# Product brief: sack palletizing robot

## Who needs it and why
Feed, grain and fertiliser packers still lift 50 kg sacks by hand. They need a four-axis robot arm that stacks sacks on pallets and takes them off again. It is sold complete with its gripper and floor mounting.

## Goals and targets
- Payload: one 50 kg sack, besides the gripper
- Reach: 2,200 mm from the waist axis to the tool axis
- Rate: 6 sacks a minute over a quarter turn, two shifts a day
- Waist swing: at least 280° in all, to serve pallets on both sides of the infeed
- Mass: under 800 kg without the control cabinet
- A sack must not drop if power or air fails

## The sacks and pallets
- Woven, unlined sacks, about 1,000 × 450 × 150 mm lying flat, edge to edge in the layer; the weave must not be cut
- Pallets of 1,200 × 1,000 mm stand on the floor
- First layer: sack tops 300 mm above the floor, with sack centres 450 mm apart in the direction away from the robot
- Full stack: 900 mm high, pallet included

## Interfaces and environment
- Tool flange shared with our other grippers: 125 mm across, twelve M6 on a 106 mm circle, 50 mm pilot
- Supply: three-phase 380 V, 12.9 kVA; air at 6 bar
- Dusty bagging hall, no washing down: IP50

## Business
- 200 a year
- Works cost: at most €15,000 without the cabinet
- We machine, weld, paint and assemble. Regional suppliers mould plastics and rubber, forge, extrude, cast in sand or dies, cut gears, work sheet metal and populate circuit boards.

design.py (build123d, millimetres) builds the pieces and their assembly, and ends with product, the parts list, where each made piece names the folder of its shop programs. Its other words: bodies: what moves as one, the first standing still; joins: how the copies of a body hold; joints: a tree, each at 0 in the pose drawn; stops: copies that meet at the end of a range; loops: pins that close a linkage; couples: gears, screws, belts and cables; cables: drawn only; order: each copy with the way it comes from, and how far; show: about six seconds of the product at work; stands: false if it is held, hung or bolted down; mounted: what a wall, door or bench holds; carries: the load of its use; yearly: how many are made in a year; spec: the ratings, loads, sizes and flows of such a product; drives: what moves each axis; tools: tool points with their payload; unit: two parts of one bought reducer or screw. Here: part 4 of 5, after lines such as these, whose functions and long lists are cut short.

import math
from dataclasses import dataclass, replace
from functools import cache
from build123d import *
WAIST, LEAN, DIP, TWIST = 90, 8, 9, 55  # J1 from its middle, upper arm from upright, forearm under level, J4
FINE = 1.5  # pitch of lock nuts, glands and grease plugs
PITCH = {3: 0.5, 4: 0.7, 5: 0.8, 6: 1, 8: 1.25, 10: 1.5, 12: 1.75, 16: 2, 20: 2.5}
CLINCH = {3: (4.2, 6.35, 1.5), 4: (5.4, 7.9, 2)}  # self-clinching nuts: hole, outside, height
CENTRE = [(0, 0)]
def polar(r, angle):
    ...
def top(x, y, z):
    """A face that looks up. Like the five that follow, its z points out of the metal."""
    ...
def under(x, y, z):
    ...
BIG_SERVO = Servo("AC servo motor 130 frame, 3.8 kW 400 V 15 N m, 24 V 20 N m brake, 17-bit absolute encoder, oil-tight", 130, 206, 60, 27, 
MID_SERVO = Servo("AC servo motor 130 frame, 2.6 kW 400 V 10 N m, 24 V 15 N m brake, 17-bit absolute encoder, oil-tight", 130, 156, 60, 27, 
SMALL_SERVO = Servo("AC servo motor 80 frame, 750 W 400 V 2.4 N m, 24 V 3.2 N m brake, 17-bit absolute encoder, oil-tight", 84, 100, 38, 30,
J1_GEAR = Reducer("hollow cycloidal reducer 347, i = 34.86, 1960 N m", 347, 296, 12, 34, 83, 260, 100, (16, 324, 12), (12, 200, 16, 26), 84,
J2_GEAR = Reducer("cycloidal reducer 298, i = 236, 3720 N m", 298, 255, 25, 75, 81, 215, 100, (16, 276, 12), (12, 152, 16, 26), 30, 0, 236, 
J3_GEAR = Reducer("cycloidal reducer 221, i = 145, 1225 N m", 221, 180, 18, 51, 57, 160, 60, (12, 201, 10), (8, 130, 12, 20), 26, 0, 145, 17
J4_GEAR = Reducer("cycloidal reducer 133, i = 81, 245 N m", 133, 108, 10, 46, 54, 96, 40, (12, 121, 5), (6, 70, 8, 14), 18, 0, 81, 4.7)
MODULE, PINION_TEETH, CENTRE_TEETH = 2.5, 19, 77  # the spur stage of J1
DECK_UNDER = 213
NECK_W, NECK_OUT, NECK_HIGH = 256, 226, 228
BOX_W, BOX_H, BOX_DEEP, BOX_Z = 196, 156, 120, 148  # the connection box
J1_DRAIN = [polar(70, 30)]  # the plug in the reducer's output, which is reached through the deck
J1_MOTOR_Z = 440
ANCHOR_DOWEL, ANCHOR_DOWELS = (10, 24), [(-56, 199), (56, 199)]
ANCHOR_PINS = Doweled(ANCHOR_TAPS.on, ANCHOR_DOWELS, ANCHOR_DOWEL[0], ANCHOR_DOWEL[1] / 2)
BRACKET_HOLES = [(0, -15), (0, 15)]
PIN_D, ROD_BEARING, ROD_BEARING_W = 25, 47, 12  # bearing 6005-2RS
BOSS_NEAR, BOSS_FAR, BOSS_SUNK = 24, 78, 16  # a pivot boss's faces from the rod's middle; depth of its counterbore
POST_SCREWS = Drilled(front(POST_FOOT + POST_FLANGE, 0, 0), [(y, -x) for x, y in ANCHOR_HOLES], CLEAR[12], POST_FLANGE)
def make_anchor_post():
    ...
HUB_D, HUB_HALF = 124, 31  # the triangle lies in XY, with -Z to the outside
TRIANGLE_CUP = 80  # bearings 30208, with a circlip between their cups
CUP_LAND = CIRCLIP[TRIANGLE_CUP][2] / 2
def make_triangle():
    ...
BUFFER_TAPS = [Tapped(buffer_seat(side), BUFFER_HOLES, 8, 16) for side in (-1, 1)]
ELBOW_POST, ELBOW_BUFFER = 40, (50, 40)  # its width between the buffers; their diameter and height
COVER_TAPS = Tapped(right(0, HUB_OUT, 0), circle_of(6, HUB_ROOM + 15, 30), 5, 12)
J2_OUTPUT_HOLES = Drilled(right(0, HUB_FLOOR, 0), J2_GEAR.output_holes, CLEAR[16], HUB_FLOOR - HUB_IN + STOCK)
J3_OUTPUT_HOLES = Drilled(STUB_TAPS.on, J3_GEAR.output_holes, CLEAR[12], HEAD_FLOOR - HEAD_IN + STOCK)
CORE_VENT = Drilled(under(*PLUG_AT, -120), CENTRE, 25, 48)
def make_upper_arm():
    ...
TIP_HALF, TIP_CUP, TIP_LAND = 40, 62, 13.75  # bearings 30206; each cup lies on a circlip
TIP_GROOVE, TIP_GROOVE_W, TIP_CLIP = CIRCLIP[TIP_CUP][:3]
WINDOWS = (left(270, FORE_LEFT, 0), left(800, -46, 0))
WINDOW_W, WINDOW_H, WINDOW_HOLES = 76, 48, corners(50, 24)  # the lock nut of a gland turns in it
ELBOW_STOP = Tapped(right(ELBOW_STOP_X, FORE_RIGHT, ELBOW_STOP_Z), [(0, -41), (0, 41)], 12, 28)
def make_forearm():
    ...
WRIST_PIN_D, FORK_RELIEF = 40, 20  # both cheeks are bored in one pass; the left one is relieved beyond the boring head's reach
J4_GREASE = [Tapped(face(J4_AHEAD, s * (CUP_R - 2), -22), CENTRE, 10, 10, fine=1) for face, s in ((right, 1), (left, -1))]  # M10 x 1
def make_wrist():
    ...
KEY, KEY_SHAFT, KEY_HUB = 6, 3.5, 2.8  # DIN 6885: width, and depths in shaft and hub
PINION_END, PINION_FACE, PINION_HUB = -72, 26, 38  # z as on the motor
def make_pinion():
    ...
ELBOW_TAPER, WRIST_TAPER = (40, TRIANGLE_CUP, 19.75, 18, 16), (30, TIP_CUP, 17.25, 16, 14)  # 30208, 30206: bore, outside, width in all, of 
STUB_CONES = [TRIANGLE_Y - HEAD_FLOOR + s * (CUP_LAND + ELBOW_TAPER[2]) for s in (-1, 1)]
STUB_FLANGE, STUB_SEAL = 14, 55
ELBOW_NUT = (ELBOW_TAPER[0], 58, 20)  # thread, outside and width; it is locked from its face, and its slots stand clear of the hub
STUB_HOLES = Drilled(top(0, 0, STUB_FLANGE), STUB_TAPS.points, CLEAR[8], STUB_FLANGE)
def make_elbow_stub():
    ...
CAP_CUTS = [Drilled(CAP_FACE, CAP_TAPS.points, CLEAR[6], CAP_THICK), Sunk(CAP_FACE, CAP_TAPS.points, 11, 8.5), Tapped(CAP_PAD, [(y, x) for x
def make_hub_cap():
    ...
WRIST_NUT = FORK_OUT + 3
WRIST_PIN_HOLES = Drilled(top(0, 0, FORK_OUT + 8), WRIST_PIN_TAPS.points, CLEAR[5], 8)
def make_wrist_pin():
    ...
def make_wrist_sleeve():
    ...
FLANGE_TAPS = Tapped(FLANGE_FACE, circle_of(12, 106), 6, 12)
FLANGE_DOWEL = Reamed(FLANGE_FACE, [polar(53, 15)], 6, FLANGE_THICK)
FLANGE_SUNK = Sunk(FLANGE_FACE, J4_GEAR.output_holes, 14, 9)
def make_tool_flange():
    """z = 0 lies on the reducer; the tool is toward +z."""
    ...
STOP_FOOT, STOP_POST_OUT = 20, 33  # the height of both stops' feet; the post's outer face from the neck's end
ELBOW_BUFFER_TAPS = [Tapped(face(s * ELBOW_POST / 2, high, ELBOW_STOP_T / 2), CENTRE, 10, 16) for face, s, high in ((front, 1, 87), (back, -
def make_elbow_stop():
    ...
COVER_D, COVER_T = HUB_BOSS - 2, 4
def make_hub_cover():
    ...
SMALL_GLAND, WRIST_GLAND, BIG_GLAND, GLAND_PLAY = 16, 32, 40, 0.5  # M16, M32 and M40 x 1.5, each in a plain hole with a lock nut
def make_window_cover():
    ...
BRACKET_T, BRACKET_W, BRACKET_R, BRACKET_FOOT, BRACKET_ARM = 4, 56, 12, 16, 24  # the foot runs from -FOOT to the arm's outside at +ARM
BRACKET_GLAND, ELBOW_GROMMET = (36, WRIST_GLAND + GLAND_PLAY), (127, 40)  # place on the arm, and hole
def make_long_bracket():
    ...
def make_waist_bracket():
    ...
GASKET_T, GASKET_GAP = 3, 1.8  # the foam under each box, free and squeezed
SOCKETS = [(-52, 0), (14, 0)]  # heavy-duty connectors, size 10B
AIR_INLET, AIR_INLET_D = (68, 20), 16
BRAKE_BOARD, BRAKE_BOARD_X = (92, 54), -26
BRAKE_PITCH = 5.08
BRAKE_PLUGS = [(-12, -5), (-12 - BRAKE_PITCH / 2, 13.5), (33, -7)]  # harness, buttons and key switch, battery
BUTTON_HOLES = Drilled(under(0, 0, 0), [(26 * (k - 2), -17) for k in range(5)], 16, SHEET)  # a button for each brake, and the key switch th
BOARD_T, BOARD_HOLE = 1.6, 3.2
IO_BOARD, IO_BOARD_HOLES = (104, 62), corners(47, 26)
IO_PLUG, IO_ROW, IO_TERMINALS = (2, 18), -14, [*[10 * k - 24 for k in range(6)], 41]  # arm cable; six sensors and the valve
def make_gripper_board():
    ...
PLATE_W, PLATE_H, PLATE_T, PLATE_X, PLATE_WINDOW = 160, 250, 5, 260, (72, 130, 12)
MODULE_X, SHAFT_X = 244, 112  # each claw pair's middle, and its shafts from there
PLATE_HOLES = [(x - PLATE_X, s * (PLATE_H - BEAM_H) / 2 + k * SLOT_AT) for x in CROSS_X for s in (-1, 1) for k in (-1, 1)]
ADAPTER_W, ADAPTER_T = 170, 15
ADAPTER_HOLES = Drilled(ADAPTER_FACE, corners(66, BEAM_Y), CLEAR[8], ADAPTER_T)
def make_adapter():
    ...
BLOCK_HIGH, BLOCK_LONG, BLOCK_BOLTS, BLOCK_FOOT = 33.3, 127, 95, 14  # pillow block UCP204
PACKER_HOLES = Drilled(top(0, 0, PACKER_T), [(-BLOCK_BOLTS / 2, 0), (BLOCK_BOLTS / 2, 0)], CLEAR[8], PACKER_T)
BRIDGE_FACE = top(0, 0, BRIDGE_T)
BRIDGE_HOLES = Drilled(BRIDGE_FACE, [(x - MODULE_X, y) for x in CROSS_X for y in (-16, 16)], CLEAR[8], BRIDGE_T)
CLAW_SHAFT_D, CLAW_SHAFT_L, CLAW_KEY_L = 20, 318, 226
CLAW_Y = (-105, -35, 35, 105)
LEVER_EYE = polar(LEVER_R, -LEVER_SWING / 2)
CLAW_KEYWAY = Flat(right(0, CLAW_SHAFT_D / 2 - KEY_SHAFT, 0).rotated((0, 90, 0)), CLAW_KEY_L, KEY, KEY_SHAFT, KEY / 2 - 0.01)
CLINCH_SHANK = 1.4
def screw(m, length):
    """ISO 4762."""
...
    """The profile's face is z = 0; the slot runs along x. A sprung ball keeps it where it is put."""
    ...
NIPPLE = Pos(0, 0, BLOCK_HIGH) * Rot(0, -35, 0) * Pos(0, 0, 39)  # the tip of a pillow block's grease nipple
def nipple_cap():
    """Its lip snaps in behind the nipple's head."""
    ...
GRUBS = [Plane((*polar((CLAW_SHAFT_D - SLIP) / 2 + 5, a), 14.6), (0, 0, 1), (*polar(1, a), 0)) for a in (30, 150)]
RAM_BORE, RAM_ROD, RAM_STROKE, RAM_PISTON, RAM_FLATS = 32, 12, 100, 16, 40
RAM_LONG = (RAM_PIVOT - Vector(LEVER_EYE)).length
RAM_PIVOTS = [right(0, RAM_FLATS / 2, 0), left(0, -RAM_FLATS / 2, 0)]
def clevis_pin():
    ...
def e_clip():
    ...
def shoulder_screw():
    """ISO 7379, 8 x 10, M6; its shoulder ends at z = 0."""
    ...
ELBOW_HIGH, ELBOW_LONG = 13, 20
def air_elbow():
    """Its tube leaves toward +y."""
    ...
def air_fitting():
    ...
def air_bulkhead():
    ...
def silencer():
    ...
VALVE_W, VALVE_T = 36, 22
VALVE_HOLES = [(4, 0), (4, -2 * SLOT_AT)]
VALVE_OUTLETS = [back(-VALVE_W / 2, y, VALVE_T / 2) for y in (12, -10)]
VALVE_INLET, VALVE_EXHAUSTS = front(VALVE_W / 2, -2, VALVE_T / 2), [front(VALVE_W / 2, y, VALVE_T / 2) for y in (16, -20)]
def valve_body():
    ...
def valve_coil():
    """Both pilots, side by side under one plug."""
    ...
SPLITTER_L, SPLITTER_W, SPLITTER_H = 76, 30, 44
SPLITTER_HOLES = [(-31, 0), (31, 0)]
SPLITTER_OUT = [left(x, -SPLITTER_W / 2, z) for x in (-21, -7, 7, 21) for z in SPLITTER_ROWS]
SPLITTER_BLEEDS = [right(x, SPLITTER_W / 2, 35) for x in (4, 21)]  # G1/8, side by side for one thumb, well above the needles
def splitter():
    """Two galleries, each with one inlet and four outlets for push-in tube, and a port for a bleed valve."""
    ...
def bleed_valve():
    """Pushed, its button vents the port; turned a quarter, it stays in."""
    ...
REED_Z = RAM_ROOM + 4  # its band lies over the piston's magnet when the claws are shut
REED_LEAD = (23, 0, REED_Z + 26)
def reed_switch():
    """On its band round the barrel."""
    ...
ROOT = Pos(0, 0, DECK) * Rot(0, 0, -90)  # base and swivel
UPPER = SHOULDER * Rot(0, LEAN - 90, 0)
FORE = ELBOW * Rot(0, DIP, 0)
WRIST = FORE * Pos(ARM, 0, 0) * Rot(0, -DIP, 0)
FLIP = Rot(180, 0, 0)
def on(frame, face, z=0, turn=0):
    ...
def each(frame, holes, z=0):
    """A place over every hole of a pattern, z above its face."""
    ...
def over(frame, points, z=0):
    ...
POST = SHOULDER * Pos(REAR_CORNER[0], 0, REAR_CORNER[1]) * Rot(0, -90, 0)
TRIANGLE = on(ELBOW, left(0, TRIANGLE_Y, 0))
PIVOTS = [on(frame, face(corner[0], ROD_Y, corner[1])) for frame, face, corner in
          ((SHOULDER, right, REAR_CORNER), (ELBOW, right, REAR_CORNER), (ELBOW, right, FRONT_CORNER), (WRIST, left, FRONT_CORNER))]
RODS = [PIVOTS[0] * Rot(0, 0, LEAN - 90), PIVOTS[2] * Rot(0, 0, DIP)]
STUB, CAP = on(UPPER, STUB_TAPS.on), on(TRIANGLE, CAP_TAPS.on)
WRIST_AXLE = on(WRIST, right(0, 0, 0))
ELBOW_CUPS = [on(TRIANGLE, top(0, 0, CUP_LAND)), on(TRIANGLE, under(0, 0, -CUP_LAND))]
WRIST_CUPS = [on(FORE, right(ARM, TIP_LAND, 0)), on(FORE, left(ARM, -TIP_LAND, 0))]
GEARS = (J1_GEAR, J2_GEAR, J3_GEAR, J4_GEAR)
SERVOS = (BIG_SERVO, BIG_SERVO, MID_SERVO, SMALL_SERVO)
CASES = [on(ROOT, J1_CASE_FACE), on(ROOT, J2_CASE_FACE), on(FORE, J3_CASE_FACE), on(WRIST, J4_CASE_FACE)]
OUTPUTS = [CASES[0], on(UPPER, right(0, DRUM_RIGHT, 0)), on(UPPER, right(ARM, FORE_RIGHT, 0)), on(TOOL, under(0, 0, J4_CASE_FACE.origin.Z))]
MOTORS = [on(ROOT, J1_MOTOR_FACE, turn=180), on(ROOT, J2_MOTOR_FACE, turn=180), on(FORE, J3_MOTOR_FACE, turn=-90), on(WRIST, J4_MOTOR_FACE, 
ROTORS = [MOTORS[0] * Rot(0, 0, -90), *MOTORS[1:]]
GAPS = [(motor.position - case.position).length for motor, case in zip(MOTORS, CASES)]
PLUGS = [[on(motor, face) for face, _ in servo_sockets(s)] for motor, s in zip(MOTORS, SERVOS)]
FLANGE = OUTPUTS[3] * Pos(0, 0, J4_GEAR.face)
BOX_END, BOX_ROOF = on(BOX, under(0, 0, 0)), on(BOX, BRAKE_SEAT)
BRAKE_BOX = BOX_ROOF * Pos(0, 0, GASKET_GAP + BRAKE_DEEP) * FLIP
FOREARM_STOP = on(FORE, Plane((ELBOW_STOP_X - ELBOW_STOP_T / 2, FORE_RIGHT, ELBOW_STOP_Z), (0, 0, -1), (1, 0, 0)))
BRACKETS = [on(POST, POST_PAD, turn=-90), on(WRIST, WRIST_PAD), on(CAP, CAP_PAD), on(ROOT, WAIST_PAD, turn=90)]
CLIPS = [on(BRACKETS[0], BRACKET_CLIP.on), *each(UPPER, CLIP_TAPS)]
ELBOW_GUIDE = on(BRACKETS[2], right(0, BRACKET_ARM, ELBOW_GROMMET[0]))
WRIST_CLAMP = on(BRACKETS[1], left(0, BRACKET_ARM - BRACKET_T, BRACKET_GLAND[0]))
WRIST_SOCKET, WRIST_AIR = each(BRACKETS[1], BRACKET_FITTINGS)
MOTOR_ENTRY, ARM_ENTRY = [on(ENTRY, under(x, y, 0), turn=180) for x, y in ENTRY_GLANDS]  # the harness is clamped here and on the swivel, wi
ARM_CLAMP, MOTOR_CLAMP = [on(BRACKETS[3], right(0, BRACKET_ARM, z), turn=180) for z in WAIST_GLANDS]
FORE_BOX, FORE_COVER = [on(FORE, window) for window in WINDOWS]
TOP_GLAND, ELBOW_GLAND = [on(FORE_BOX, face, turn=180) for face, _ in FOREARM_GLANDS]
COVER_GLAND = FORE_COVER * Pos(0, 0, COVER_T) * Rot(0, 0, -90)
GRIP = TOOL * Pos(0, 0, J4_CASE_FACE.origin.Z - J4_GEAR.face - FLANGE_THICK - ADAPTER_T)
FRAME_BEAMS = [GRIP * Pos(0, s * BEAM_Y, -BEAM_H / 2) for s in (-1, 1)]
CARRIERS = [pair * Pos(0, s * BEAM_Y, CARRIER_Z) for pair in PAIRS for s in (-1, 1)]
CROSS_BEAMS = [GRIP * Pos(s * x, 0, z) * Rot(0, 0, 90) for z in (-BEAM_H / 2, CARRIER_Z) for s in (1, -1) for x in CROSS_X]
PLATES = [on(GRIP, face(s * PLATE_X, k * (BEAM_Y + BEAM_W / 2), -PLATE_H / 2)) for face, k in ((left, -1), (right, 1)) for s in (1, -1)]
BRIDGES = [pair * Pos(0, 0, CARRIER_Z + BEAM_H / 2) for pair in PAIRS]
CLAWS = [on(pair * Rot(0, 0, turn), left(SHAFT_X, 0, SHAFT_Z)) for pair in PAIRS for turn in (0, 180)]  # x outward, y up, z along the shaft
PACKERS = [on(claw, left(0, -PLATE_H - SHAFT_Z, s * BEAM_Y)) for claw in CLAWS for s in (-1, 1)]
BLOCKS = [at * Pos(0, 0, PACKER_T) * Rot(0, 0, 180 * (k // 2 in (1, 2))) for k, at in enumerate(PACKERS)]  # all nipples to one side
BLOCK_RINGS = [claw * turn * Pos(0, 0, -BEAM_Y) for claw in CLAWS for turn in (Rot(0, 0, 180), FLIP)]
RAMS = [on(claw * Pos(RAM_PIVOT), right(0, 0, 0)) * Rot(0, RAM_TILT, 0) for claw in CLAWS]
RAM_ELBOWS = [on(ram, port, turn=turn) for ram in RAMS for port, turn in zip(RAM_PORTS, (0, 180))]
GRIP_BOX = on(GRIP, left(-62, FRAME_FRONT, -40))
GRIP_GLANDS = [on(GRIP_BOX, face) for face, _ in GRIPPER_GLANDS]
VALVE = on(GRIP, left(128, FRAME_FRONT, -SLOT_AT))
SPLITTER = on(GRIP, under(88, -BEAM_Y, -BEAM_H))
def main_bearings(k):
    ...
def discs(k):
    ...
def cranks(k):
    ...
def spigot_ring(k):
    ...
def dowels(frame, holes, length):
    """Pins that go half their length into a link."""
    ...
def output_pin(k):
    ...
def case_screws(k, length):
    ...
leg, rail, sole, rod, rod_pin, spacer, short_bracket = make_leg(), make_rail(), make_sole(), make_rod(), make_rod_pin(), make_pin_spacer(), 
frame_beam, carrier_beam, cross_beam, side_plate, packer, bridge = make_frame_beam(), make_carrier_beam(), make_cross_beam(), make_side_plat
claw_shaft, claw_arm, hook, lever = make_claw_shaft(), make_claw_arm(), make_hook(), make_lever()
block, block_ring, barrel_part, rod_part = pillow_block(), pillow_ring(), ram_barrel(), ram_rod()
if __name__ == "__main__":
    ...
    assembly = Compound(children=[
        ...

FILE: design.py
        ROTORS[3] * servo_key(SMALL_SERVO)[0] * key(20),  # Wrist motor key-1
        *[at * screw(8, 30) for k in range(3) for at in over(MOTORS[k], SERVOS[k].holes, SERVOS[k].flange)],  # Motor screw
        *[at * screw(5, 20) for at in over(MOTORS[3], SMALL_SERVO.holes, SMALL_SERVO.flange)],  # Wrist motor screw
        *[pair[0] * motor_plug(POWER_PLUG) for pair in PLUGS[:3]],  # Power plug
        *[pair[1] * motor_plug(SIGNAL_PLUG) for pair in PLUGS],  # Encoder plug
        PLUGS[3][0] * motor_plug(SIGNAL_PLUG),  # Wrist power plug-1
        ROTORS[0] * make_pinion(),  # Pinion-1
        ROTORS[0] * Pos(0, 0, PINION_END) * FLIP * ring(8.4, 32, 4),  # Pinion washer-1
        ROTORS[0] * Pos(0, 0, PINION_END - 4) * FLIP * screw(8, 35),  # Pinion screw-1
        *[at * Pos(0, 0, -BIG_SERVO.reach - INPUT_WEB) * FLIP * screw(8, 20) for at in ROTORS[1:3]],  # Input gear screw
        ROTORS[3] * Pos(0, 0, -SMALL_SERVO.reach - INPUT_WEB) * FLIP * screw(5, 20),  # Wrist gear screw-1

        CASES[1] * reducer_case(J2_GEAR),  # J2 reducer case-1
        *main_bearings(1),  # J2 main bearing
        CASES[1] * reducer_seal(J2_GEAR),  # J2 lip seal-1
        OUTPUTS[1] * reducer_output(J2_GEAR),  # J2 reducer output-1
        *discs(1),  # J2 cycloid disc
        *cranks(1),  # J2 crank
        ROTORS[1] * input_gear(J2_GEAR, BIG_SERVO, GAPS[1]),  # J2 input gear-1
        spigot_ring(1),  # J2 spigot ring-1
        *case_screws(1, 80),  # J2 case screw
        *[at * ring(17, 28, 2.5) for at in each(UPPER, J2_OUTPUT_HOLES)],  # J2 output washer
        *[at * screw(16, 55) for at in each(UPPER, J2_OUTPUT_HOLES, 2.5)],  # J2 output screw
        POST * make_anchor_post(),  # Anchor post-1
        *[at * screw(12, 40) for at in each(POST, POST_SCREWS)],  # Anchor screw
        *dowels(ROOT, ANCHOR_PINS, ANCHOR_DOWEL[1]),  # Anchor dowel
        UPPER * make_upper_arm(),  # Upper arm-1
        on(UPPER, COVER_TAPS.on) * make_hub_cover(),  # Hub cover-1
        *[at * screw(5, 12) for at in each(UPPER, COVER_TAPS, COVER_T)],  # Hub cover screw
        on(UPPER, CORE_VENT.on) * hole_plug(),  # Core hole plug-1
        *[on(UPPER, taps.on) * block_buffer() for taps in BUFFER_TAPS],  # Shoulder buffer
        *[at * screw(8, 25) for taps in BUFFER_TAPS for at in each(UPPER, taps, 12)],  # Buffer screw

        CASES[2] * reducer_case(J3_GEAR),  # J3 reducer case-1
        *main_bearings(2),  # J3 main bearing
        CASES[2] * reducer_seal(J3_GEAR),  # J3 lip seal-1
        OUTPUTS[2] * reducer_output(J3_GEAR),  # J3 reducer output-1
        *discs(2),  # J3 cycloid disc
        *cranks(2),  # J3 crank
        ROTORS[2] * input_gear(J3_GEAR, MID_SERVO, GAPS[2]),  # J3 input gear-1
        spigot_ring(2),  # J3 spigot ring-1
        *case_screws(2, 60),  # J3 case screw
        *[at * ring(13, 24, 2.5) for at in each(UPPER, J3_OUTPUT_HOLES)],  # J3 output washer
        *[at * screw(12, 45) for at in each(UPPER, J3_OUTPUT_HOLES, 2.5)],  # J3 output screw
        FORE * make_forearm(),  # Forearm-1
        FOREARM_STOP * make_elbow_stop(),  # Elbow stop-1
        *[at * hex_screw(12, 45) for at in each(FORE, ELBOW_STOP, STOP_FOOT)],  # Elbow stop screw
        *[on(FOREARM_STOP, taps.on) * stud_buffer(*ELBOW_BUFFER, 10, 14) for taps in ELBOW_BUFFER_TAPS],  # Elbow buffer
        FORE_BOX * enclosure(FOREARM_CASE_H, WINDOW_HOLES, FOREARM_GLANDS, (WINDOW_W, WINDOW_H - 4)),  # Forearm box-1
        FORE_BOX * Pos(0, 0, FOREARM_CASE_H) * enclosure_lid(),  # Forearm box lid-1
        *[at * screw(5, 10) for at in over(FORE_BOX, WINDOW_HOLES, CASE_WALL)],  # Forearm box screw
        *[at * screw(4, 16) for box, high in ((FORE_BOX, FOREARM_CASE_H), (GRIP_BOX, CASE_H)) for at in over(box, LID_HOLES, high + 6)],  # Lid screw
        *[at * gland(BIG_GLAND, ARM_WAYS, CONDUIT_D) for at in (TOP_GLAND, ARM_CLAMP)],  # Conduit gland
        ELBOW_GLAND * gland(BIG_GLAND, ELBOW_WAYS),  # Elbow gland-1
        *[gland_nut(at, BIG_GLAND, CASE_WALL) for at in (TOP_GLAND, ELBOW_GLAND)],  # Gland nut
        *[at * gland(SMALL_GLAND, single=6) for at in GRIP_GLANDS[2:]],  # Signal gland
        *[at * gland(SMALL_GLAND, SENSOR_WAYS) for at in GRIP_GLANDS[:2]],  # Sensor gland
        *[gland_nut(at, SMALL_GLAND, CASE_WALL) for at in GRIP_GLANDS],  # Small gland nut
        FORE_COVER * make_window_cover(),  # Window cover-1
        *[at * screw(5, 10) for at in over(FORE_COVER, WINDOW_HOLES, COVER_T)],  # Window cover screw
        *[at * gland(WRIST_GLAND, WRIST_WAYS, WRIST_CONDUIT_D) for at in (COVER_GLAND, WRIST_CLAMP)],  # Wrist conduit gland
        *[gland_nut(at, WRIST_GLAND, t) for at, t in ((COVER_GLAND, COVER_T), (WRIST_CLAMP, BRACKET_T))],  # Wrist gland nut

        STUB * make_elbow_stub(),  # Elbow stub-1
        *[at * screw(8, 30) for at in each(STUB, STUB_HOLES)],  # Stub screw
        TRIANGLE * make_triangle(),  # Triangle-1
        TRIANGLE * Pos(0, 0, -CUP_LAND) * circlip(TRIANGLE_CUP),  # Elbow circlip-1
        *[at * taper_cup(*ELBOW_TAPER) for at in ELBOW_CUPS],  # Elbow bearing cup
        *[at * taper_cone(*ELBOW_TAPER) for at in ELBOW_CUPS],  # Elbow bearing cone
        on(TRIANGLE, under(0, 0, HUB_HALF)) * lip_seal(STUB_SEAL, TRIANGLE_CUP, 7),  # Elbow seal-1
        STUB * Pos(0, 0, STUB_CONES[1]) * lock_nut(*ELBOW_NUT, from_face=True),  # Elbow lock nut-1
        CAP * make_hub_cap(),  # Hub cap-1
        *[at * screw(6, 30) for at in each(CAP, CAP_CUTS[1], -CAP_CUTS[1].depth)],  # Hub cap screw
        *[at * rod for at in RODS],  # Rod
        *[at * Pos(0, 0, z) * ring(32.1, ROD_BEARING, ROD_BEARING_W) for at in PIVOTS for z in (-ROD_BEARING_W, 0)],  # Rod bearing outer ring
        *[at * Pos(0, 0, z) * ring(PIN_D, 32, ROD_BEARING_W) for at in PIVOTS for z in (-ROD_BEARING_W, 0)],  # Rod bearing inner ring
        *[at * turn * Pos(0, 0, ROD_BEARING_W + 0.05) * circlip(ROD_BEARING) for at in PIVOTS for turn in (FLIP, Pos())],  # Circlip
        *[at * rod_pin for at in PIVOTS],  # Rod pin
        *[at * spacer for at in PIVOTS],  # Pin spacer
        *[at * Pos(0, 0, BOSS_FAR - BOSS_SUNK) * ring(13, 37, 6) for at in PIVOTS],  # Pin washer
        *[at * Pos(0, 0, BOSS_FAR - BOSS_SUNK + 6) * screw(12, 30) for at in PIVOTS],  # Pin screw

        WRIST * make_wrist(),  # Wrist-1
        *[at * Pos(0, 0, -TIP_CLIP) * circlip(TIP_CUP) for at in WRIST_CUPS],  # Wrist circlip
        *[at * taper_cup(*WRIST_TAPER) for at in WRIST_CUPS],  # Wrist bearing cup
        *[at * taper_cone(*WRIST_TAPER) for at in WRIST_CUPS],  # Wrist bearing cone
        *[at * Pos(0, 0, TIP_HALF - TIP_LAND) * FLIP * lip_seal(WRIST_PIN_D, TIP_CUP, 7) for at in WRIST_CUPS],  # Wrist seal
        WRIST_AXLE * make_wrist_pin(),  # Wrist pin-1
        *[at * screw(5, 16) for at in each(WRIST_AXLE, WRIST_PIN_HOLES)],  # Wrist pin screw
        WRIST_AXLE * make_wrist_sleeve(),  # Wrist sleeve-1
        WRIST_AXLE * Pos(0, 0, -WRIST_NUT - 9) * lock_nut(30, 45, 9),  # Wrist lock nut-1
        CASES[3] * reducer_case(J4_GEAR),  # J4 reducer case-1
        *main_bearings(3),  # J4 main bearing
        CASES[3] * reducer_seal(J4_GEAR),  # J4 lip seal-1
        OUTPUTS[3] * reducer_output(J4_GEAR),  # J4 reducer output-1
        *discs(3),  # J4 cycloid disc
        *cranks(3),  # J4 crank
        ROTORS[3] * input_gear(J4_GEAR, SMALL_SERVO, GAPS[3]),  # J4 input gear-1
        spigot_ring(3),  # J4 spigot ring-1
        *case_screws(3, 50),  # J4 case screw
        *[on(WRIST, port.on) * screw_plug(10) for port in J4_GREASE],  # Small grease plug
        output_pin(3),  # J4 output dowel-1
        FLANGE * make_tool_flange(),  # Tool flange-1
        *[at * screw(8, 20) for at in each(FLANGE, FLANGE_SUNK, -FLANGE_SUNK.depth)],  # J4 output screw
        each(FLANGE, FLANGE_DOWEL, -12)[0] * pin(6, 24),  # Flange dowel-1

        *[at * short_bracket for at in BRACKETS[:2]],  # Short bracket
        BRACKETS[2] * make_long_bracket(),  # Long bracket-1
        BRACKETS[3] * make_waist_bracket(),  # Waist bracket-1
        *[at * screw(6, 12) for b in BRACKETS for at in over(b, [(y, x) for x, y in BRACKET_HOLES], BRACKET_T)],  # Bracket screw
        ELBOW_GUIDE * grommet(ELBOW_GROMMET[1], CONDUIT_D + 1, BRACKET_T),  # Elbow grommet-1
        WRIST_SOCKET * panel_socket(),  # Gripper socket-1
        WRIST_SOCKET * panel_plug(),  # Gripper plug-1
        WRIST_AIR * air_bulkhead(),  # Wrist air fitting-1
        *[at * hex_nut(16, 19, 4) for at in (WRIST_SOCKET, WRIST_AIR * Pos(0, 0, -BRACKET_T - 4))],  # Fitting nut
        *[at * conduit_clip() for at in CLIPS],  # Conduit clip
        *[at * Pos(0, 0, 2) * screw(6, 12) for at in CLIPS[1:]],  # Clip screw
        CLIPS[0] * Pos(0, 0, 2) * screw(6, 16),  # Bracket clip screw-1
        CLIPS[0] * Pos(0, 0, -BRACKET_T) * FLIP * nylon_nut(),  # Bracket clip nut-1

        GRIP * make_adapter(),  # Adapter-1
        *[at * screw(6, 25) for at in each(FLANGE, FLANGE_TAPS, ADAPTER_T)],  # Adapter screw
        *[at * frame_beam for at in FRAME_BEAMS],  # Frame beam
        *[at * carrier_beam for at in CARRIERS],  # Carrier beam
        *[at * cross_beam for at in CROSS_BEAMS],  # Cross beam
        *[at * side_plate for at in PLATES],  # Side plate
        *[at * button_screw(55) for plate in PLATES for at in over(plate, PLATE_HOLES, PLATE_T)],  # Frame screw
        *[at * slot_nut(8) for at in over(GRIP, ADAPTER_HOLES.points)],  # Hanger nut
        *[at * ring(8.4, 16, 1.6) for at in each(GRIP, ADAPTER_HOLES)],  # Hanger washer
        *[at * screw(8, 25) for at in each(GRIP, ADAPTER_HOLES, 1.6)],  # Hanger screw
        *[at * bridge for at in BRIDGES],  # Bridge
        *[at * Rot(0, 0, 90) * slot_nut(8) for b in BRIDGES for at in over(b, BRIDGE_HOLES.points)],  # Bridge nut
        *[at * ring(8.4, 16, 1.6) for b in BRIDGES for at in each(b, BRIDGE_HOLES)],  # Bridge washer
        *[at * screw(8, 30) for b in BRIDGES for at in each(b, BRIDGE_HOLES, 1.6)],  # Bridge screw
        *[on(b, BRIDGE_FACE) * probe() for b in BRIDGES],  # Sack probe switch
        *[at * packer for at in PACKERS],  # Packer
        *[at * block for at in BLOCKS],  # Pillow block
        *[at * NIPPLE * nipple_cap() for at in BLOCKS],  # Nipple cap
        *[at * block_ring for at in BLOCK_RINGS],  # Pillow block inner ring
        *[on(at, face) * set_screw(6, 5) for at in BLOCK_RINGS for face in GRUBS],  # Grub screw
        *[at * slot_nut(8) for p in PACKERS for at in over(p, PACKER_HOLES.points)],  # Block nut
        *[at * ring(8.4, 21, 4) for p in PACKERS for at in each(p, PACKER_HOLES, BLOCK_FOOT)],  # Block washer
        *[at * screw(8, 45) for p in PACKERS for at in each(p, PACKER_HOLES, BLOCK_FOOT + 4)],  # Block screw
        *[claw * claw_shaft for claw in CLAWS],  # Claw shaft
        *[on(claw, CLAW_KEYWAY.on) * key(CLAW_KEY_L) for claw in CLAWS],  # Claw key
        *[claw * Pos(0, 0, z) * claw_arm for claw in CLAWS for z in CLAW_Y],  # Claw arm
        *[claw * Pos(0, 0, z) * hook for claw in CLAWS for z in CLAW_Y],  # Hook
        *[claw * lever for claw in CLAWS],  # Lever
        *[on(claw * Pos(0, 0, z), CLAW_KEYWAY.on, KEY + 8) * set_screw(4, 8) for claw in CLAWS for z in (*CLAW_Y, 0)],  # Claw set screw
        *[at * barrel_part for at in RAMS],  # Cylinder barrel
        *[at * Pos(0, 0, -RAM_LONG) * rod_part for at in RAMS],  # Cylinder rod
        *[on(at, face) * shoulder_screw() for at in RAMS for face in RAM_PIVOTS],  # Pivot screw
        *[claw * Pos(*LEVER_EYE) * clevis_pin() for claw in CLAWS],  # Clevis pin
        *[claw * Pos(*LEVER_EYE, -11.1) * e_clip() for claw in CLAWS],  # Clevis clip
        *[at * air_elbow() for at in RAM_ELBOWS],  # Air elbow
        *[at * Pos(0, 0, REED_Z) * reed_switch() for at in RAMS],  # Cylinder switch
        VALVE * valve_body(),  # Valve body-1
        VALVE * valve_coil(),  # Valve coil-1
        *[on(VALVE, port) * air_fitting() for port in (*VALVE_OUTLETS, VALVE_INLET)],  # Air fitting
        *[on(VALVE, port) * silencer() for port in VALVE_EXHAUSTS],  # Silencer
        *[at * screw(5, 30) for at in over(VALVE, VALVE_HOLES, VALVE_T)],  # Valve screw
        SPLITTER * splitter(),  # Air distributor-1
        *[on(SPLITTER, port) * bleed_valve() for port in SPLITTER_BLEEDS],  # Bleed valve
        *[at * screw(5, 50) for at in over(SPLITTER, SPLITTER_HOLES, SPLITTER_H)],  # Distributor screw
        *[at * slot_nut(5) for at in (*over(GRIP_BOX, CASE_FIX), *over(VALVE, VALVE_HOLES), *over(SPLITTER, SPLITTER_HOLES))],  # Small slot nut
        GRIP_BOX * enclosure(CASE_H, CASE_FIX, GRIPPER_GLANDS),  # Gripper box-1
        GRIP_BOX * Pos(0, 0, CASE_H) * enclosure_lid(),  # Gripper box lid-1
        *[at * screw(5, 10) for at in over(GRIP_BOX, CASE_FIX, CASE_WALL)],  # Gripper box screw
        GRIP_BOX * Pos(0, 0, CASE_BOSS) * make_gripper_board(),  # Gripper board-1
        *[at * screw(3, 8) for at in over(GRIP_BOX, IO_BOARD_HOLES, CASE_BOSS + BOARD_T)],  # Gripper board screw
    ])


# ---------------------------------------------------------------- the product
ORANGE, BLACK, ALUMINIUM, GREY = "#f28a12 paint", "black paint", "anodised aluminium", "#c9cfce plastic"
EFFICIENCY = 0.85
PILLOW_UNIT, RAM_UNIT = "pillow block P204 with insert ball bearing UC204, shaft 20", "round air cylinder 32 x 100 with magnetic piston and rod clevis, 482 N at 6 bar"
VALVE_UNIT = "pneumatic solenoid valve 5/3, centre closed, both pilots at one end, G1/8, 24 V DC 3 W each"
POWER_CONNECTOR = "heavy-duty connector size 10B, modular insert of 12 poles and earth, 830 V 40 A, keyed"
SIGNAL_CONNECTOR = "heavy-duty connector size 10B, 42 poles, 250 V 10 A, keyed"
J1_RATIO = J1_GEAR.ratio * CENTRE_TEETH / PINION_TEETH
SIDE, AHEAD, ZENITH = Vector(1, 0, 0), Vector(0, -1, 0), Vector(0, 0, 1)


def spot(frame, *xyz):
    return list((frame * Pos(*xyz)).position if xyz else frame.position)


def way(frame, x=0, y=0, z=1):
    return Vector(spot(frame, x, y, z)) - frame.position


def many(name, count, first=1):
    return [f"{name}-{k}" for k in range(first, first + count)]


def made(name, material, finish, **more):
    return {name: {"folder": name.lower().replace(" ", "_"), "material": material, "finish": finish, **more}}


def bought(names, what, finish=None, grams=None, material=None, threads=None, **more):
    given = {"bought": what, "finish": finish, "grams": grams, "material": material, "threads": threads, **more}
    return {name: {k: v for k, v in given.items() if v is not None} for name in names.split(", ")}


def thread(face, d, depth, pitch=None, points=CENTRE, male=False):
    """Threads that run from a face into it."""
    return [{"male": male, "d": d, "pitch": pitch or PITCH[d], "from": spot(Location(face), x, y, 0), "to": spot(Location(face), x, y, -depth)} for x, y in points]


def stud(d, length, pitch=None):
    return thread(Plane.XY, d, length, pitch, male=True)


def screws(sizes):
    return {name: {"bought": f"ISO4762 {size}", "finish": "blackened steel"} for size, names in sizes.items() for name in names.split(", ")}


def clinch_nuts(name, m, grams):
    high = CLINCH[m][2]
    return bought(name, f"knurled self-clinching nut M{m} for 2 mm sheet", "zinc steel", grams, "hardened steel", thread(top(0, 0, high), m, high + CLINCH_SHANK))


def servo_pieces(title, s):
    sockets = [thread(face.offset(SOCKET_HIGH), d, SOCKET_HIGH - 2, 1, male=True) for face, d in servo_sockets(s)]
    parts = [("housing", BLACK, 0.22, "aluminium", sockets[0]), ("stator", "copper", 0.28, "electrical steel and copper", None), ("bearing", "bright steel", 0.01, "bearing steel 100Cr6", None),
             ("rotor", "bright steel", 0.23, "steel with magnets", thread(under(0, 0, -s.reach), s.m, 18)), ("brake", BLACK, 0.24, "steel", sockets[1]),
             ("encoder", "green plastic", 0.005, "PBT-GF30", None), ("cap", BLACK, 0.008, "aluminium", None), ("lip seal", "black rubber", 0.007 / s.kg, "rubber NBR", None)]
    return {k: v for part, finish, share, material, threads in parts for k, v in bought(f"{title} servo {part}", s.name, finish, round(1000 * share * s.kg), material, threads).items()}


def reducer_pieces(joint, g):
    face = top(0, 0, g.face)
    parts = [("reducer case", ORANGE, 0.32 if g.hollow else 0.42, None), ("main bearing", "bright steel", 0.03, None), ("cycloid disc", "ground steel", 0.06, None), ("crank", "bright steel", 0.012, None),
             ("reducer output", "blackened steel", 0.384 if g.hollow else 0.346, thread(face, *g.output_screws[2:], points=g.output_holes) + (thread(face, 16, 15, FINE, J1_DRAIN) if g.hollow else [])),
             ("centre gear" if g.hollow else "input gear", "ground steel", 0.08 if g.hollow else 0.018, None)]
    steel = {k: v for part, finish, share, threads in parts for k, v in bought(f"{joint} {part}", g.name, finish, round(1000 * share * g.kg), "case-hardened steel", threads).items()}
    return {**steel, **bought(f"{joint} lip seal", g.name, "black rubber", round(2 * g.kg), "rubber NBR")}


def gland_nuts(name, d, grams):
    high = GLAND_NUTS[d][1]
    return bought(name, f"lock nut M{d} x 1.5 for a cable gland", "nickel", grams, "brass", thread(top(0, 0, high), d, high, FINE))


def stator_of(title, n):
    """What stands still in a motor."""
    return [*[f"{title} servo {part}-{n}" for part in ("housing", "stator", "brake", "encoder", "cap", "lip seal")], *many(f"{title} servo bearing", 2, 2 * n - 1)]


def case_of(joint):
    return [f"{joint} reducer case-1", *many(f"{joint} main bearing", 2), f"{joint} lip seal-1"]


def output_of(joint):
    return [f"{joint} reducer output-1", *many(f"{joint} cycloid disc", 2), *many(f"{joint} crank", 3)]


def pivot_pin(n):
    return [f"Rod pin-{n}", f"Pin spacer-{n}", f"Pin washer-{n}", f"Pin screw-{n}", *many("Rod bearing inner ring", 2, 2 * n - 1)]


def rod_of(n):
    return [f"Rod-{n}", *many("Rod bearing outer ring", 4, 4 * n - 3), *many("Circlip", 4, 4 * n - 3)]


def hinge(name, base, moves, frame, axis=None, span=None, **more):
    return {"name": name, "type": "hinge", "on": base, "moves": moves, "at": spot(frame), "axis": axis or way(frame), **({"range": span} if span else {}), **more}

def drive(k, title, n, ratio, peak, speed):
    rated = SERVOS[k].torque * ratio * EFFICIENCY
    return {"joint": f"J{k + 1}", "by": [f"{title} servo stator-{n}", f"{title} servo rotor-{n}"], "rated": round(rated), "peak": peak, "speed": speed, "brake": True}


def put(names, toward=None, travel=60, **more):
    names = names.split(", ") if isinstance(names, str) else names
    return {"put": names, **({"from": toward, "travel": travel} if toward is not None else {}), **more}


def group(name, steps, toward, travel):
    return [{"group": name, "steps": steps}, put("@" + name, toward, travel)]


def with_washers(name, count, toward, travel):
    """Screws that take their washers along."""
    return group(f"{name} screws", [put(many(f"{name} screw", count)), put(many(f"{name} washer", count), -toward)], toward, travel)


def fit_reducer(k, *more):
    joint, out, g = f"J{k + 1}", way(CASES[k]), GEARS[k]
    unit = [*case_of(joint), *output_of(joint), *(["J1 centre gear-1"] if g.hollow else [])]
    return [*group(f"{joint} reducer", [put(unit), put(f"{joint} spigot ring-1", -out, 30, in_place="opened"), put(f"Output dowel-{k + 1}" if k < 3 else "J4 output dowel-1", out, 20), *more], out, 180 if g.hollow else 50),
            put(many(f"{joint} case screw", g.case_screws[0]), out, 100)]


def fit_motor(k, title, n, ring_name, key_name, gear, fasteners):
    out = way(MOTORS[k])
    steps = [put([*stator_of(title, n), f"{title} servo rotor-{n}"]), put(ring_name, -out, 70), put(key_name, way(ROTORS[k], 1, 0, 0), 15), *[put(name, -out, 110) for name in gear]]
    return [*group(f"J{k + 1} motor", steps, out, 170), put(fasteners, out, 40)]


def fit_rod(n, toward):
    ends = (2 * n - 1, 2 * n)
    steps = [put(f"Rod-{n}")]
    for e in ends:
        inward = way(PIVOTS[e - 1])
        steps += [put(f"Circlip-{2 * e - 1}", -inward, 20), *[put([f"Rod bearing {r} ring-{b}" for r in ("outer", "inner")], inward, 40) for b in (2 * e - 1, 2 * e)],
                  put(f"Circlip-{2 * e}", inward, 20), put(f"Pin spacer-{e}", inward, 20)]
    pins = [put(f"{name}-{e}", s * way(PIVOTS[e - 1]), travel) for e in ends for name, s, travel in (("Rod pin", -1, 90), ("Pin washer", 1, 25), ("Pin screw", 1, 40))]
    return [*group(f"rod {n}", steps, toward, 120), *pins]


def fit_claws(n):
    along, claw = way(CLAWS[n - 1]), 4 * n - 3
    steps = [put(f"Claw shaft-{n}"), put(f"Claw key-{n}", ZENITH, 15), put(f"Lever-{n}", along, 180)]
    for k, s in ((1, -1), (0, -1), (2, 1), (3, 1)):
        steps += group(f"claw {claw + k}", [put(f"Claw arm-{claw + k}"), put(f"Hook-{claw + k}", way(CLAWS[n - 1], 1, -0.4, 0), 30)], s * along, 140)
    steps += [put(many("Claw set screw", 5, 5 * n - 4), ZENITH, 15)]
    steps += [put([f"Pillow block-{b}", f"Pillow block inner ring-{b}", f"Nipple cap-{b}"], s * along, 45) for b, s in ((2 * n - 1, -1), (2 * n, 1))]
    steps += [put(f"Grub screw-{2 * b - 1 + k}", way(on(BLOCK_RINGS[b - 1], face)), 60) for b in (2 * n - 1, 2 * n) for k, face in enumerate(GRUBS)]
    return group(f"claw row {n}", steps, -ZENITH, 60)


def fit_cylinder(n):
    ram = RAMS[n - 1]
    steps = [put([f"Cylinder barrel-{n}", f"Cylinder rod-{n}"]), put(f"Cylinder switch-{n}", in_place="tied"), put(many("Air elbow", 2, 2 * n - 1), way(ram, -1, 0, 0), 12)]
    return [*group(f"cylinder {n}", steps, way(ram), 210), put(f"Pivot screw-{2 * n - 1}", way(ram, 0, 1, 0), 24), put(f"Pivot screw-{2 * n}", way(ram, 0, -1, 0), 24),
            put(f"Clevis pin-{n}", way(CLAWS[n - 1]), 26), put(f"Clevis clip-{n}", way(CLAWS[n - 1], -1, 0, 0), 15)]


def run(body, frame, *rows):
    """Points of a cable's way on one body: x, y, z in the frame, then the heading there."""
    return [[body, spot(frame, *row[:3]), list(way(frame, *row[3:]).normalized())] for row in rows]


def into(body, frame, *zs):
    return run(body, frame, *[(0, 0, z, 0, 0, -1) for z in zs])


def out_of(body, frame, *zs):
    return run(body, frame, *[(0, 0, z, 0, 0, 1) for z in zs])


def cable(d, finish, *runs):
    return {"d": d, "finish": finish, "through": [point for points in runs for point in points]}


def at_socket(x, z):
    return run("base", ROOT, (x, NECK_OUT + GASKET_GAP + BOX_DEEP - 12, z, 0, -1, 0))


def out_through(body, at, line, end):
    """Along a line's own way in a large gland."""
    return out_of(body, at * Pos(*line[:2]), -gland_thread(BIG_GLAND) - 2, end)


def through_waist(entry, clamp, line, place, dip, end):
    """Through the entry plate, round a loop in the bell, up the tube and into the clamp. The lines lie straight at the middle of J1's range."""
    low, high = DECK_UNDER - 8, J1_MOTOR_Z + 20
    mouth, foot = (ROOT.inverse() * entry * Pos(*line[:2])).position, (Rot(0, 0, -WAIST) * Pos(*place)).position
    bottom = mouth.Z - dip
    points = [*out_through("base", entry, line, 38),
              *run("base", ROOT, ((mouth.X + 3 * foot.X) / 4, 60, bottom, (foot.X - mouth.X) / 200, -1, 0), (foot.X, foot.Y, bottom + 60 - foot.Y, 0, 0, 1))]
    twist = math.radians(WAIST) / (high - low)
    for k in range(4):
        turning = twist * (0 < k < 3)
        points += run("base" if k < 2 else "swivel", ROOT * Rot(0, 0, WAIST * (k / 3 - 1)), (*place, low + (high - low) * k / 3, -turning * place[1], turning * place[0], 1))
    return [*points, *out_through("swivel", clamp, line, end)]


def motor_line(k, socket, *onward):
    """One of the cables of J1 and J2, from its socket in the connection box."""
    u, _, d = MOTOR_WAYS[k]
    x, y = (10.5, 13) if d > 8 else (16, 4.5)
    return [*at_socket(*socket), *through_waist(MOTOR_ENTRY, MOTOR_CLAMP, MOTOR_WAYS[k], (x, -math.copysign(y, u)), 58, 38), *run("swivel", ROOT, *onward)]


def to_conduit(k):
    """One of the arm's lines, from the entry plate to the conduit's mouth on the swivel."""
    u, v, _ = ARM_WAYS[k]
    return through_waist(ARM_ENTRY, ARM_CLAMP, ARM_WAYS[k], (v - 8.5, -u), 24, 1)


def off_conduit(k):
    """The conduit's other end, in the forearm's box."""
    return into("forearm", TOP_GLAND * Pos(*ARM_WAYS[k][:2]), 1, -gland_thread(BIG_GLAND) - 1)


def down_forearm(k, window, hollow):
    """A line for the wrist: through the box's floor, along the forearm's hollow and into the wrist's conduit."""
    return [*off_conduit(k), *run("forearm", FORE_BOX, (*window, -4, 0.2, 0, -1)), *run("forearm", FORE, (335, *hollow, 1, 0, 0), (WINDOWS[1].origin.X - 40, *hollow, 1, 0, 0)),
            *out_of("forearm", COVER_GLAND * Pos(*WRIST_WAYS[k - 2][:2]), -gland_thread(WRIST_GLAND), 1)]


def over_bracket(k):
    """Where that line leaves the gland at the conduit's other end."""
    return into("wrist", WRIST_CLAMP * Pos(*WRIST_WAYS[k - 2][:2]), 1, -gland_thread(WRIST_GLAND))


def in_clip(body, k, sense=1):
    return run(body, CLIPS[k], *[(sense * x, -CLIP_OFFSET, CLIP_HIGH, sense, 0, 0) for x in (-14, 14)])


def coil(x, y, z, r, pitch, turns):
    """A helix along X, from its top."""
    return [(x + pitch * k / 4, y - polar(r, 90 * k)[1], z + polar(r, 90 * k)[0], pitch / (2 * math.pi), -polar(r, 90 * k)[0], -polar(r, 90 * k)[1]) for k in range(4 * turns + 1)]


def bow(start, end, z):
    """A half turn that stands at z over two mouths."""
    middle, across, r = (Vector(start) + Vector(end)) / 2, (Vector(end) - Vector(start)).normalized(), math.dist(start, end) / 2
    return [(*(middle - across * polar(r, a)[0] + ZENITH * (z + polar(r, a)[1])), *(across * polar(1, a)[1] + ZENITH * polar(1, a)[0])) for a in range(0, 181, 45)]


def air_line(k):
    """From the distributor to a port of a cylinder."""
    n, upper = divmod(k, 2)
    port, elbow = on(SPLITTER, SPLITTER_OUT[2 * (3, 2, 0, 1)[n] + 1 - upper]), RAM_ELBOWS[k]
    start, end = [(GRIP.inverse() * at).position for at in (port, elbow * Pos(0, ELBOW_LONG, ELBOW_HIGH))]
    x, z, to = start.X, start.Z, end.X
    rows = [[(x + 34, -76, z, 1, 0.5, 0), (250, -14, z - 8, 1, 0.2, 0), (to - 50, 0, z - 10, 1, 0, 0)], [(to, -45, z, 0, 1, 0)],
            [(x - 34, -88, z, -1, 0, 0), (-130, -80, z - 4, -1, 0.2, 0), (-250, -14, z - 8, -1, 0.2, 0), (to + 50, 0, z - 10, -1, 0, 0)],
            [(x - 40, -72, z, -1, 0, 0), (to + 36, -68, z, -1, 0, 0), (to, -34, z, 0, 1, 0)]][n]
    return cable(8, BLUE, out_of("gripper", port, -6, 6), run("gripper", GRIP, *rows), run(f"barrel {n + 1}", elbow, *[(0, ELBOW_LONG + y, ELBOW_HIGH, 0, -1, 0) for y in (1, -10)]))


def from_board(k, across, terminal):
    """From a terminal of the gripper board out through a gland, to just below the box."""
    face = GRIPPER_GLANDS[k][0]
    x, z = face.origin.X + across[0], face.origin.Z + across[1]
    return run("gripper", GRIP_BOX, (terminal, IO_ROW, CASE_BOSS + BOARD_T, 0, 0, 1), (x, -CASE_W / 2 + 9, z, 0, -1, 0), (x, -CASE_W / 2 - 26, z, 0, -1, 0))


def button_lead(k, side):
    """From a release button to its own pole of the plug, or to the common one; the key switch has the last two poles."""
    button, pole = each(BRAKE_BOX, BUTTON_HOLES)[k], (2 + (side > 0) if k == 4 else k - 3 if side < 0 else 1) * BRAKE_PITCH
    x, to = BUTTON_HOLES.points[k][0], BRAKE_BOARD_X + BRAKE_PLUGS[1][0] + pole
    return cable(1.6, RED, into("base", button * Pos(2 * side, 0), -BUTTON_LONG), run("base", BOX_ROOF, ((x + to) / 2, 2, 23 + side + k / 2, (to - x) / 20, 1, 0)), on_brake_board(1, pole))


def on_brake_board(k, x=0, y=0):
    return into("base", BOX_ROOF * Pos(BRAKE_BOARD_X + x, y) * Pos(*BRAKE_PLUGS[k]), STANDOFF + BOARD_T)


def sensor_lead(side, k):
    """To the outer cylinder's switch, the inner one's or the probe of a claw pair."""
    pair, across = (1 - side) // 2, SENSOR_WAYS[k]
    x, z = -52 + 34 * side + 4 * k, -128 - 5 * k
    start = [*from_board(1 - pair, across, IO_TERMINALS[3 * (1 - pair) + k]), *run("gripper", GRIP, (x, -150, z, side, 1.5, 0))]
    if k == 2:
        return cable(4, BLACK_CABLE, start, run("gripper", GRIP, (side * 130, -70, -106, side, 0.7, 0), (side * (MODULE_X - 26), -16, -118, side, 0.6, -0.4)), into("gripper", on(BRIDGES[pair], BRIDGE_FACE), PROBE_HIGH))
    n = 2 * pair + k
    to = (GRIP.inverse() * RAMS[n] * Pos(*REED_LEAD)).position.X
    rows = [(side * 130, -75, -111, side, 0.4, 0), (to - side * 50, -52, -104, side, 0, 0)] if k == 0 else [(to, -75, -112, 0, 1, 0.3)]
    return cable(4, BLACK_CABLE, start, run("gripper", GRIP, *rows, (to, -22, -98, 0, 1, 0.2)), run(f"barrel {n + 1}", RAMS[n], (*REED_LEAD, 0, 0, -1)))


BLUE, RED, PALE, BLACK_CABLE, CONDUIT = "#1670d8 plastic", "#c8202a plastic", "#e8e8e4 plastic", "black rubber", "#8d9094 plastic"
POWER_X, SIGNAL_X = SOCKETS[0][0], SOCKETS[1][0]
ACROSS, DEEPER = way(GRIP, 1, 0, 0), way(GRIP, 0, 1, 0)
BOX_OUT = way(BOX_END)
ROWS = range(1, 5)
RAM_FORCE = round(0.6 * math.pi * RAM_BORE ** 2 / 4)
INCLUDED = 90 + LEAN - DIP  # between upper arm and forearm, as drawn


def claws(opened):
    return {f"piston {n}": RAM_STROKE * opened for n in ROWS}


product = {
    "name": "Four-axis sack palletizing robot, 50 kg, 2200 mm, with claw gripper",
    "yearly": 200,
    "pieces": {
        **made("Sole", "mild steel S235", "#aeb4b0 paint"), **made("Leg", "mild steel S235", "#aeb4b0 paint"),
        **made("Rail", "mild steel S235", "#aeb4b0 paint"), **made("Table", "mild steel S235", "#aeb4b0 paint"),
        **made("Base", "cast iron", ORANGE), **made("Swivel", "ductile iron", ORANGE),
        **made("Anchor post", "ductile iron", ORANGE), **made("Triangle", "ductile iron", ORANGE), **made("Rod", "ductile iron", ORANGE),
        **made("Upper arm", "aluminium A356", ORANGE), **made("Forearm", "aluminium A356", ORANGE), **made("Wrist", "aluminium A356", ORANGE),
        **made("Pinion", "case-hardening steel 16MnCr5", "ground steel"), **made("Cable tube", "steel C45", "bright steel"), **made("Tube liner", "acetal (POM)", "black plastic"),
        **made("Rod pin", "alloy steel 42CrMo4", ORANGE), **made("Pin spacer", "steel C45", "blackened steel"),
        **made("Elbow stub", "alloy steel 42CrMo4", "blackened steel"), **made("Hub cap", "steel C45", ORANGE),
        **made("Wrist pin", "alloy steel 42CrMo4", ORANGE), **made("Wrist sleeve", "steel C45", "blackened steel"), **made("Tool flange", "steel C45", "blackened steel"),
        **made("Stop block", "mild steel S235", ORANGE), **made("Stop post", "structural steel S355", ORANGE), **made("Elbow stop", "structural steel S355", ORANGE),
        **made("Hub cover", "mild steel S235", ORANGE), **made("Window cover", "mild steel S235", ORANGE),
        **made("Short bracket", "mild steel S235", BLACK), **made("Long bracket", "mild steel S235", BLACK), **made("Waist bracket", "mild steel S235", BLACK),
        **made("Entry plate", "galvanised steel DX51D", "zinc steel"), **made("Box gasket", "foam", "black rubber"), **made("Brake gasket", "foam", "black rubber"),
        **made("Base cover", "steel DC01", ORANGE), **made("Connection box", "steel DC01", ORANGE), **made("Brake box", "steel DC01", ORANGE),
        **made("Brake board", "FR4", "green"), **made("Gripper board", "FR4", "green"),
        **made("Frame beam", "aluminium 6063-T6", ALUMINIUM), **made("Carrier beam", "aluminium 6063-T6", ALUMINIUM), **made("Cross beam", "aluminium 6063-T6", ALUMINIUM),
        **made("Side plate", "aluminium 5052-H32", "#dcdfdc paint"), **made("Adapter", "aluminium 6061-T6", ALUMINIUM),
        **made("Packer", "aluminium 6061-T6", ALUMINIUM), **made("Bridge", "aluminium 6061-T6", ALUMINIUM),
        **made("Claw shaft", "steel C45", "blackened steel"), **made("Claw arm", "structural steel S355", "blackened steel"),
        **made("Hook", "alloy steel 42CrMo4", "blackened steel"), **made("Lever", "structural steel S355", "blackened steel"),

        **servo_pieces("Big", BIG_SERVO), **servo_pieces("Elbow", MID_SERVO), **servo_pieces("Wrist", SMALL_SERVO),
        **reducer_pieces("J1", J1_GEAR), **reducer_pieces("J2", J2_GEAR), **reducer_pieces("J3", J3_GEAR), **reducer_pieces("J4", J4_GEAR),
        **{f"J{k + 1} spigot ring": {"bought": f"ORING {g.spigot - 5}x{O_CORD}", "material": "rubber NBR"} for k, g in enumerate(GEARS)},
        **bought("Motor ring", f"ORING {BIG_SERVO.pilot + 2}x{O_CORD}", material="rubber NBR"), **bought("Wrist motor ring", f"ORING {SMALL_SERVO.pilot + 2}x{O_CORD}", material="rubber NBR"),
        **bought("Motor key", "parallel key DIN6885 A 6 x 6 x 40", "bright steel", 11, "steel C45"), **bought("Wrist motor key", "parallel key DIN6885 A 6 x 6 x 20", "bright steel", 5, "steel C45"),
        **bought("Claw key", f"key steel DIN 6880 6 x 6, cut to {CLAW_KEY_L} with round ends", "bright steel", 63, "steel C45"),
        **bought("Centre bearing inner ring, Centre bearing outer ring", "ball bearing 6815, 75 x 95 x 10", "bright steel", 75, "bearing steel 100Cr6"),
        **bought("Rod bearing inner ring, Rod bearing outer ring", "ball bearing 6005-2RS, 25 x 47 x 12, greased for life", "bright steel", 40, "bearing steel 100Cr6"),
        **bought("Elbow bearing cup", "tapered roller bearing 30208 A (40 x 80 x 19.75)", "ground steel", 139, "bearing steel 100Cr6"),
        **bought("Elbow bearing cone", "tapered roller bearing 30208 A (40 x 80 x 19.75)", "ground steel", 281, "bearing steel 100Cr6"),
        **bought("Wrist bearing cup", "tapered roller bearing 30206 A (30 x 62 x 17.25)", "ground steel", 78, "bearing steel 100Cr6"),
        **bought("Wrist bearing cone", "tapered roller bearing 30206 A (30 x 62 x 17.25)", "ground steel", 152, "bearing steel 100Cr6"),
        **bought("Tube seal", "rotary shaft seal 60 x 80 x 8, type A, nbr", "black rubber", 30, "rubber NBR"),
        **bought("Elbow seal", "rotary shaft seal 55 x 80 x 7, type A, nbr", "black rubber", 32, "rubber NBR"),
        **bought("Wrist seal", "rotary shaft seal 40 x 62 x 7, type A, nbr", "black rubber", 22, "rubber NBR"),
        **bought("Elbow lock nut", "precision bearing nut M40 x 1.5, 58 x 20, with three axial locking screws", "bright steel", 205, "steel C45", thread(top(0, 0, ELBOW_NUT[2]), ELBOW_NUT[0], ELBOW_NUT[2], FINE)),
        **bought("Wrist lock nut", "self-locking bearing nut KMK 6, M30 x 1.5", "bright steel", 60, "steel C45", thread(top(0, 0, 9), 30, 9, 1.5)),
        **bought("Circlip", "bore circlip DIN 472 47 x 1.75", "blackened steel", 7, "spring steel", flexible=True),
        **bought("Wrist circlip", "bore circlip DIN 472 62 x 2", "blackened steel", 11, "spring steel", flexible=True),
        **bought("Elbow circlip", "bore circlip DIN 472 80 x 2.5", "blackened steel", 22, "spring steel", flexible=True),
        # Screws of drives, pivots, stops and the gripper go in with medium thread locker; it is not listed as a join
        **screws({"M20x110": "Foot screw", "M16x50": "J1 output screw", "M16x55": "J2 output screw", "M12x30": "Pin screw", "M12x40": "J1 case screw, Anchor screw, Stop block screw",
                  "M12x45": "J3 output screw", "M12x80": "J2 case screw", "M10x60": "J3 case screw",
                  "M8x20": "Input gear screw, J4 output screw", "M8x25": "Buffer screw, Hanger screw", "M8x30": "Motor screw, Stub screw, Bridge screw", "M8x35": "Pinion screw",
                  "M8x45": "Block screw", "M6x12": "Bracket screw, Clip screw", "M6x16": "Bracket clip screw", "M6x25": "Adapter screw", "M6x30": "Hub cap screw",
                  "M5x10": "Base cover screw, Entry plate screw, Base earth screw, Forearm box screw, Window cover screw, Gripper box screw", "M5x12": "Hub cover screw, Box screw, Earth screw", "M5x16": "Wrist pin screw",
                  "M5x20": "Wrist motor screw, Wrist gear screw", "M5x30": "Valve screw", "M5x50": "J4 case screw, Distributor screw",
                  "M4x8": "Socket screw, Brake box screw", "M4x16": "Lid screw", "M3x5": "Brake board screw", "M3x6": "Battery screw", "M3x8": "Gripper board screw"}),
        **bought("Frame screw", "ISO7380 M8x55", "blackened steel"), **bought("Claw set screw", "ISO4026 M4x8", "blackened steel"), **bought("Stop foot screw", "ISO4017 M16x45"),
        **bought("Elbow stop screw", "ISO4017 M12x45", "blackened steel"),
        **bought("Bracket clip nut", "ISO7040 M6"), **bought("J3 output washer", "ISO7089 M12"), **bought("J2 output washer", "hardened small washer ISO 7092 M16, 17 x 28 x 2.5", "zinc steel", 8, "steel C45"),
        **clinch_nuts("Clinch nut", 4, 0.7), **clinch_nuts("Small clinch nut", 3, 0.35),
        **bought("Foot washer", "ISO7089 M20"), **bought("Hanger washer, Bridge washer", "ISO7089 M8"), **bought("Flange dowel", "ISO2338 6x24"), **bought("Earth nut", "ISO4032 M5"),
        **bought("Output dowel, Anchor dowel", "ISO2338 10x24"), **bought("J4 output dowel", "ISO2338 6x16"), **bought("Stop dowel", "ISO2338 16x30"), **bought("Table dowel", "ISO2338 12x30"),
        **bought("Pin washer", "shaft end washer 13 x 37 x 6", "blackened steel", 44, "steel C45"), **bought("Block washer", "heavy washer DIN 7349 M8, 8.4 x 21 x 4", "blackened steel", 9, "mild steel"),
        **bought("Pinion washer", "shaft end washer 8.4 x 32 x 4", "blackened steel", 23, "steel C45"),
        **bought("Eye bolt", "eye bolt DIN580 M12, 340 kg", "zinc steel", 180, "mild steel", stud(12, 20)),
        **bought("Grease plug", "screw plug DIN 908 M16 x 1.5 with sealing ring", "blackened steel", 25, "mild steel", stud(16, 12, FINE)),
        **bought("Small grease plug", "screw plug DIN 908 M10 x 1 with sealing ring", "blackened steel", 9, "mild steel", stud(10, 7.5, 1)),
        **bought("Core hole plug", "rubber plug for a 25 hole, head 44", "black rubber", 12, "rubber NBR"),
        **bought("Stop buffer", "polyurethane buffer 25 x 17, stud M6", "#f28a12 plastic", 16, "polyurethane on steel", stud(6, 10)),
        **bought("Elbow buffer", "polyurethane buffer 50 x 40, stud M10", "#f28a12 plastic", 140, "polyurethane on steel", stud(10, 14)),
        **bought("Shoulder buffer", "polyurethane buffer block 45 x 66 x 40 on a steel plate", "black plastic", 200, "polyurethane on steel"),
        **bought("Harness socket", POWER_CONNECTOR, "#70767c paint", 210, "aluminium"), **bought("Harness hood", POWER_CONNECTOR, "#70767c paint", 260, "aluminium"),
        **bought("Signal socket", SIGNAL_CONNECTOR, "#70767c paint", 210, "aluminium"), **bought("Signal hood", SIGNAL_CONNECTOR, "#70767c paint", 260, "aluminium"),
        **bought("Gripper socket", "keyed panel socket M12, 12 poles, 30 V 1.5 A, rear mounting in a 16 hole", "nickel", 16, "brass",
                 [*thread(top(0, 0, 5), 16, 5 + BRACKET_T, 1, male=True), *thread(top(0, 0, 14), PANEL_SOCKET, 8, 1, male=True)]),
        **bought("Gripper plug", "keyed plug M12, 12 poles, 30 V 1.5 A", "black plastic", 15, "brass and TPU", thread(top(0, 0, 14), PANEL_SOCKET, 8, 1)),
        **bought("Power plug", "keyed servo power plug M23, 8 poles, 630 V 30 A", "black plastic", 90, "brass", thread(top(0, 0, SOCKET_HIGH), POWER_PLUG, 10, 1)),
        **bought("Wrist power plug", "keyed servo power plug M17, 7 poles, 630 V 14 A", "black plastic", 50, "brass", thread(top(0, 0, SOCKET_HIGH), SIGNAL_PLUG, 10, 1)),
        **bought("Encoder plug", "keyed encoder plug M17, 12 poles", "black plastic", 50, "brass", thread(top(0, 0, SOCKET_HIGH), SIGNAL_PLUG, 10, 1)),
        **bought("Air inlet, Wrist air fitting", "bulkhead push-in fitting M16 x 1, 8 mm tube", "nickel", 30, "brass", stud(AIR_INLET_D, 20, 1)),
        **bought("Air inlet nut, Fitting nut", "hex lock nut M16x1, 4 high", "nickel", 4, "brass", thread(top(0, 0, 4), 16, 4, 1)),
        **bought("Button nut", "hex lock nut M16x1, 3 high", "nickel", 3, "brass", thread(top(0, 0, 3), 16, 3, 1)),
        **bought("Brake release button", "vandal-proof push button for a 16 hole, momentary, 24 V 5 A", "stainless steel", 14, "stainless steel 304", stud(16, 14, 1)),
        **bought("Brake key switch", "key switch for a 16 hole, spring return, key free only when off, 24 V 5 A", "stainless steel", 24, "zinc", stud(16, 14, 1)),
        **bought("Earth ring terminal", "crimped eyelet for M5, 2.5 mm2", "tin", 0.5, "copper"),
        **bought("Encoder battery", "lithium backup battery 3.6 V 1.2 Ah in its case, with lead and protection", "black plastic", 18, "ABS"),
        **bought("Standoff", "hexagon standoff M3 x 6, male and female", "brass", 1.3, "brass", [*stud(3, 4), *thread(top(0, 0, STANDOFF), 3, 5)]),
        **bought("Box grommet", "rubber grommet for a 16 hole", "black rubber", 2, "rubber EPDM"),
        **bought("Elbow grommet", "rubber grommet for a 40 hole, bore 35", "#e8e8e4 plastic", 9, "rubber EPDM"),
        **bought("Conduit clip", "P-clip 34 mm, band 20 wide, M6", "zinc steel", 32, "mild steel"),
        **bought("Conduit gland", "split conduit gland M40 x 1.5 for slit conduit NW29, with a grip for six lines", "grey plastic", 40, "PA6", stud(BIG_GLAND, 12, FINE)),
        **bought("Harness gland", "split cable gland M40 x 1.5, slit insert for four cables", "grey plastic", 55, "PA6", stud(BIG_GLAND, 12, FINE)),
        **bought("Arm gland", "split cable gland M40 x 1.5, slit insert for six lines", "grey plastic", 55, "PA6", stud(BIG_GLAND, 12, FINE)),
        **bought("Elbow gland", "split cable gland M40 x 1.5, slit insert for two cables", "grey plastic", 55, "PA6", stud(BIG_GLAND, 12, FINE)),
        **bought("Wrist conduit gland", "split conduit gland M32 x 1.5 for slit conduit NW20, with a grip for four lines", "black plastic", 26, "PA6", stud(WRIST_GLAND, 12, FINE)),
        **bought("Signal gland", "cable gland M16 x 1.5", "#d8dadc plastic", 7, "PA6", stud(SMALL_GLAND, 8, FINE)),
        **bought("Sensor gland", "cable gland M16 x 1.5 for three leads of 4", "#d8dadc plastic", 7, "PA6", stud(SMALL_GLAND, 8, FINE)),
        **gland_nuts("Gland nut", BIG_GLAND, 28), **gland_nuts("Wrist gland nut", WRIST_GLAND, 16), **gland_nuts("Small gland nut", SMALL_GLAND, 4),
        **bought("Forearm box", "die-cast box 158 x 90 x 80, IP65", ORANGE, 460, "aluminium", thread(top(0, 0, FOREARM_CASE_H), 4, 12, points=LID_HOLES)),
        **bought("Forearm box lid", "lid for a die-cast box 158 x 90", ORANGE, 160, "aluminium"),
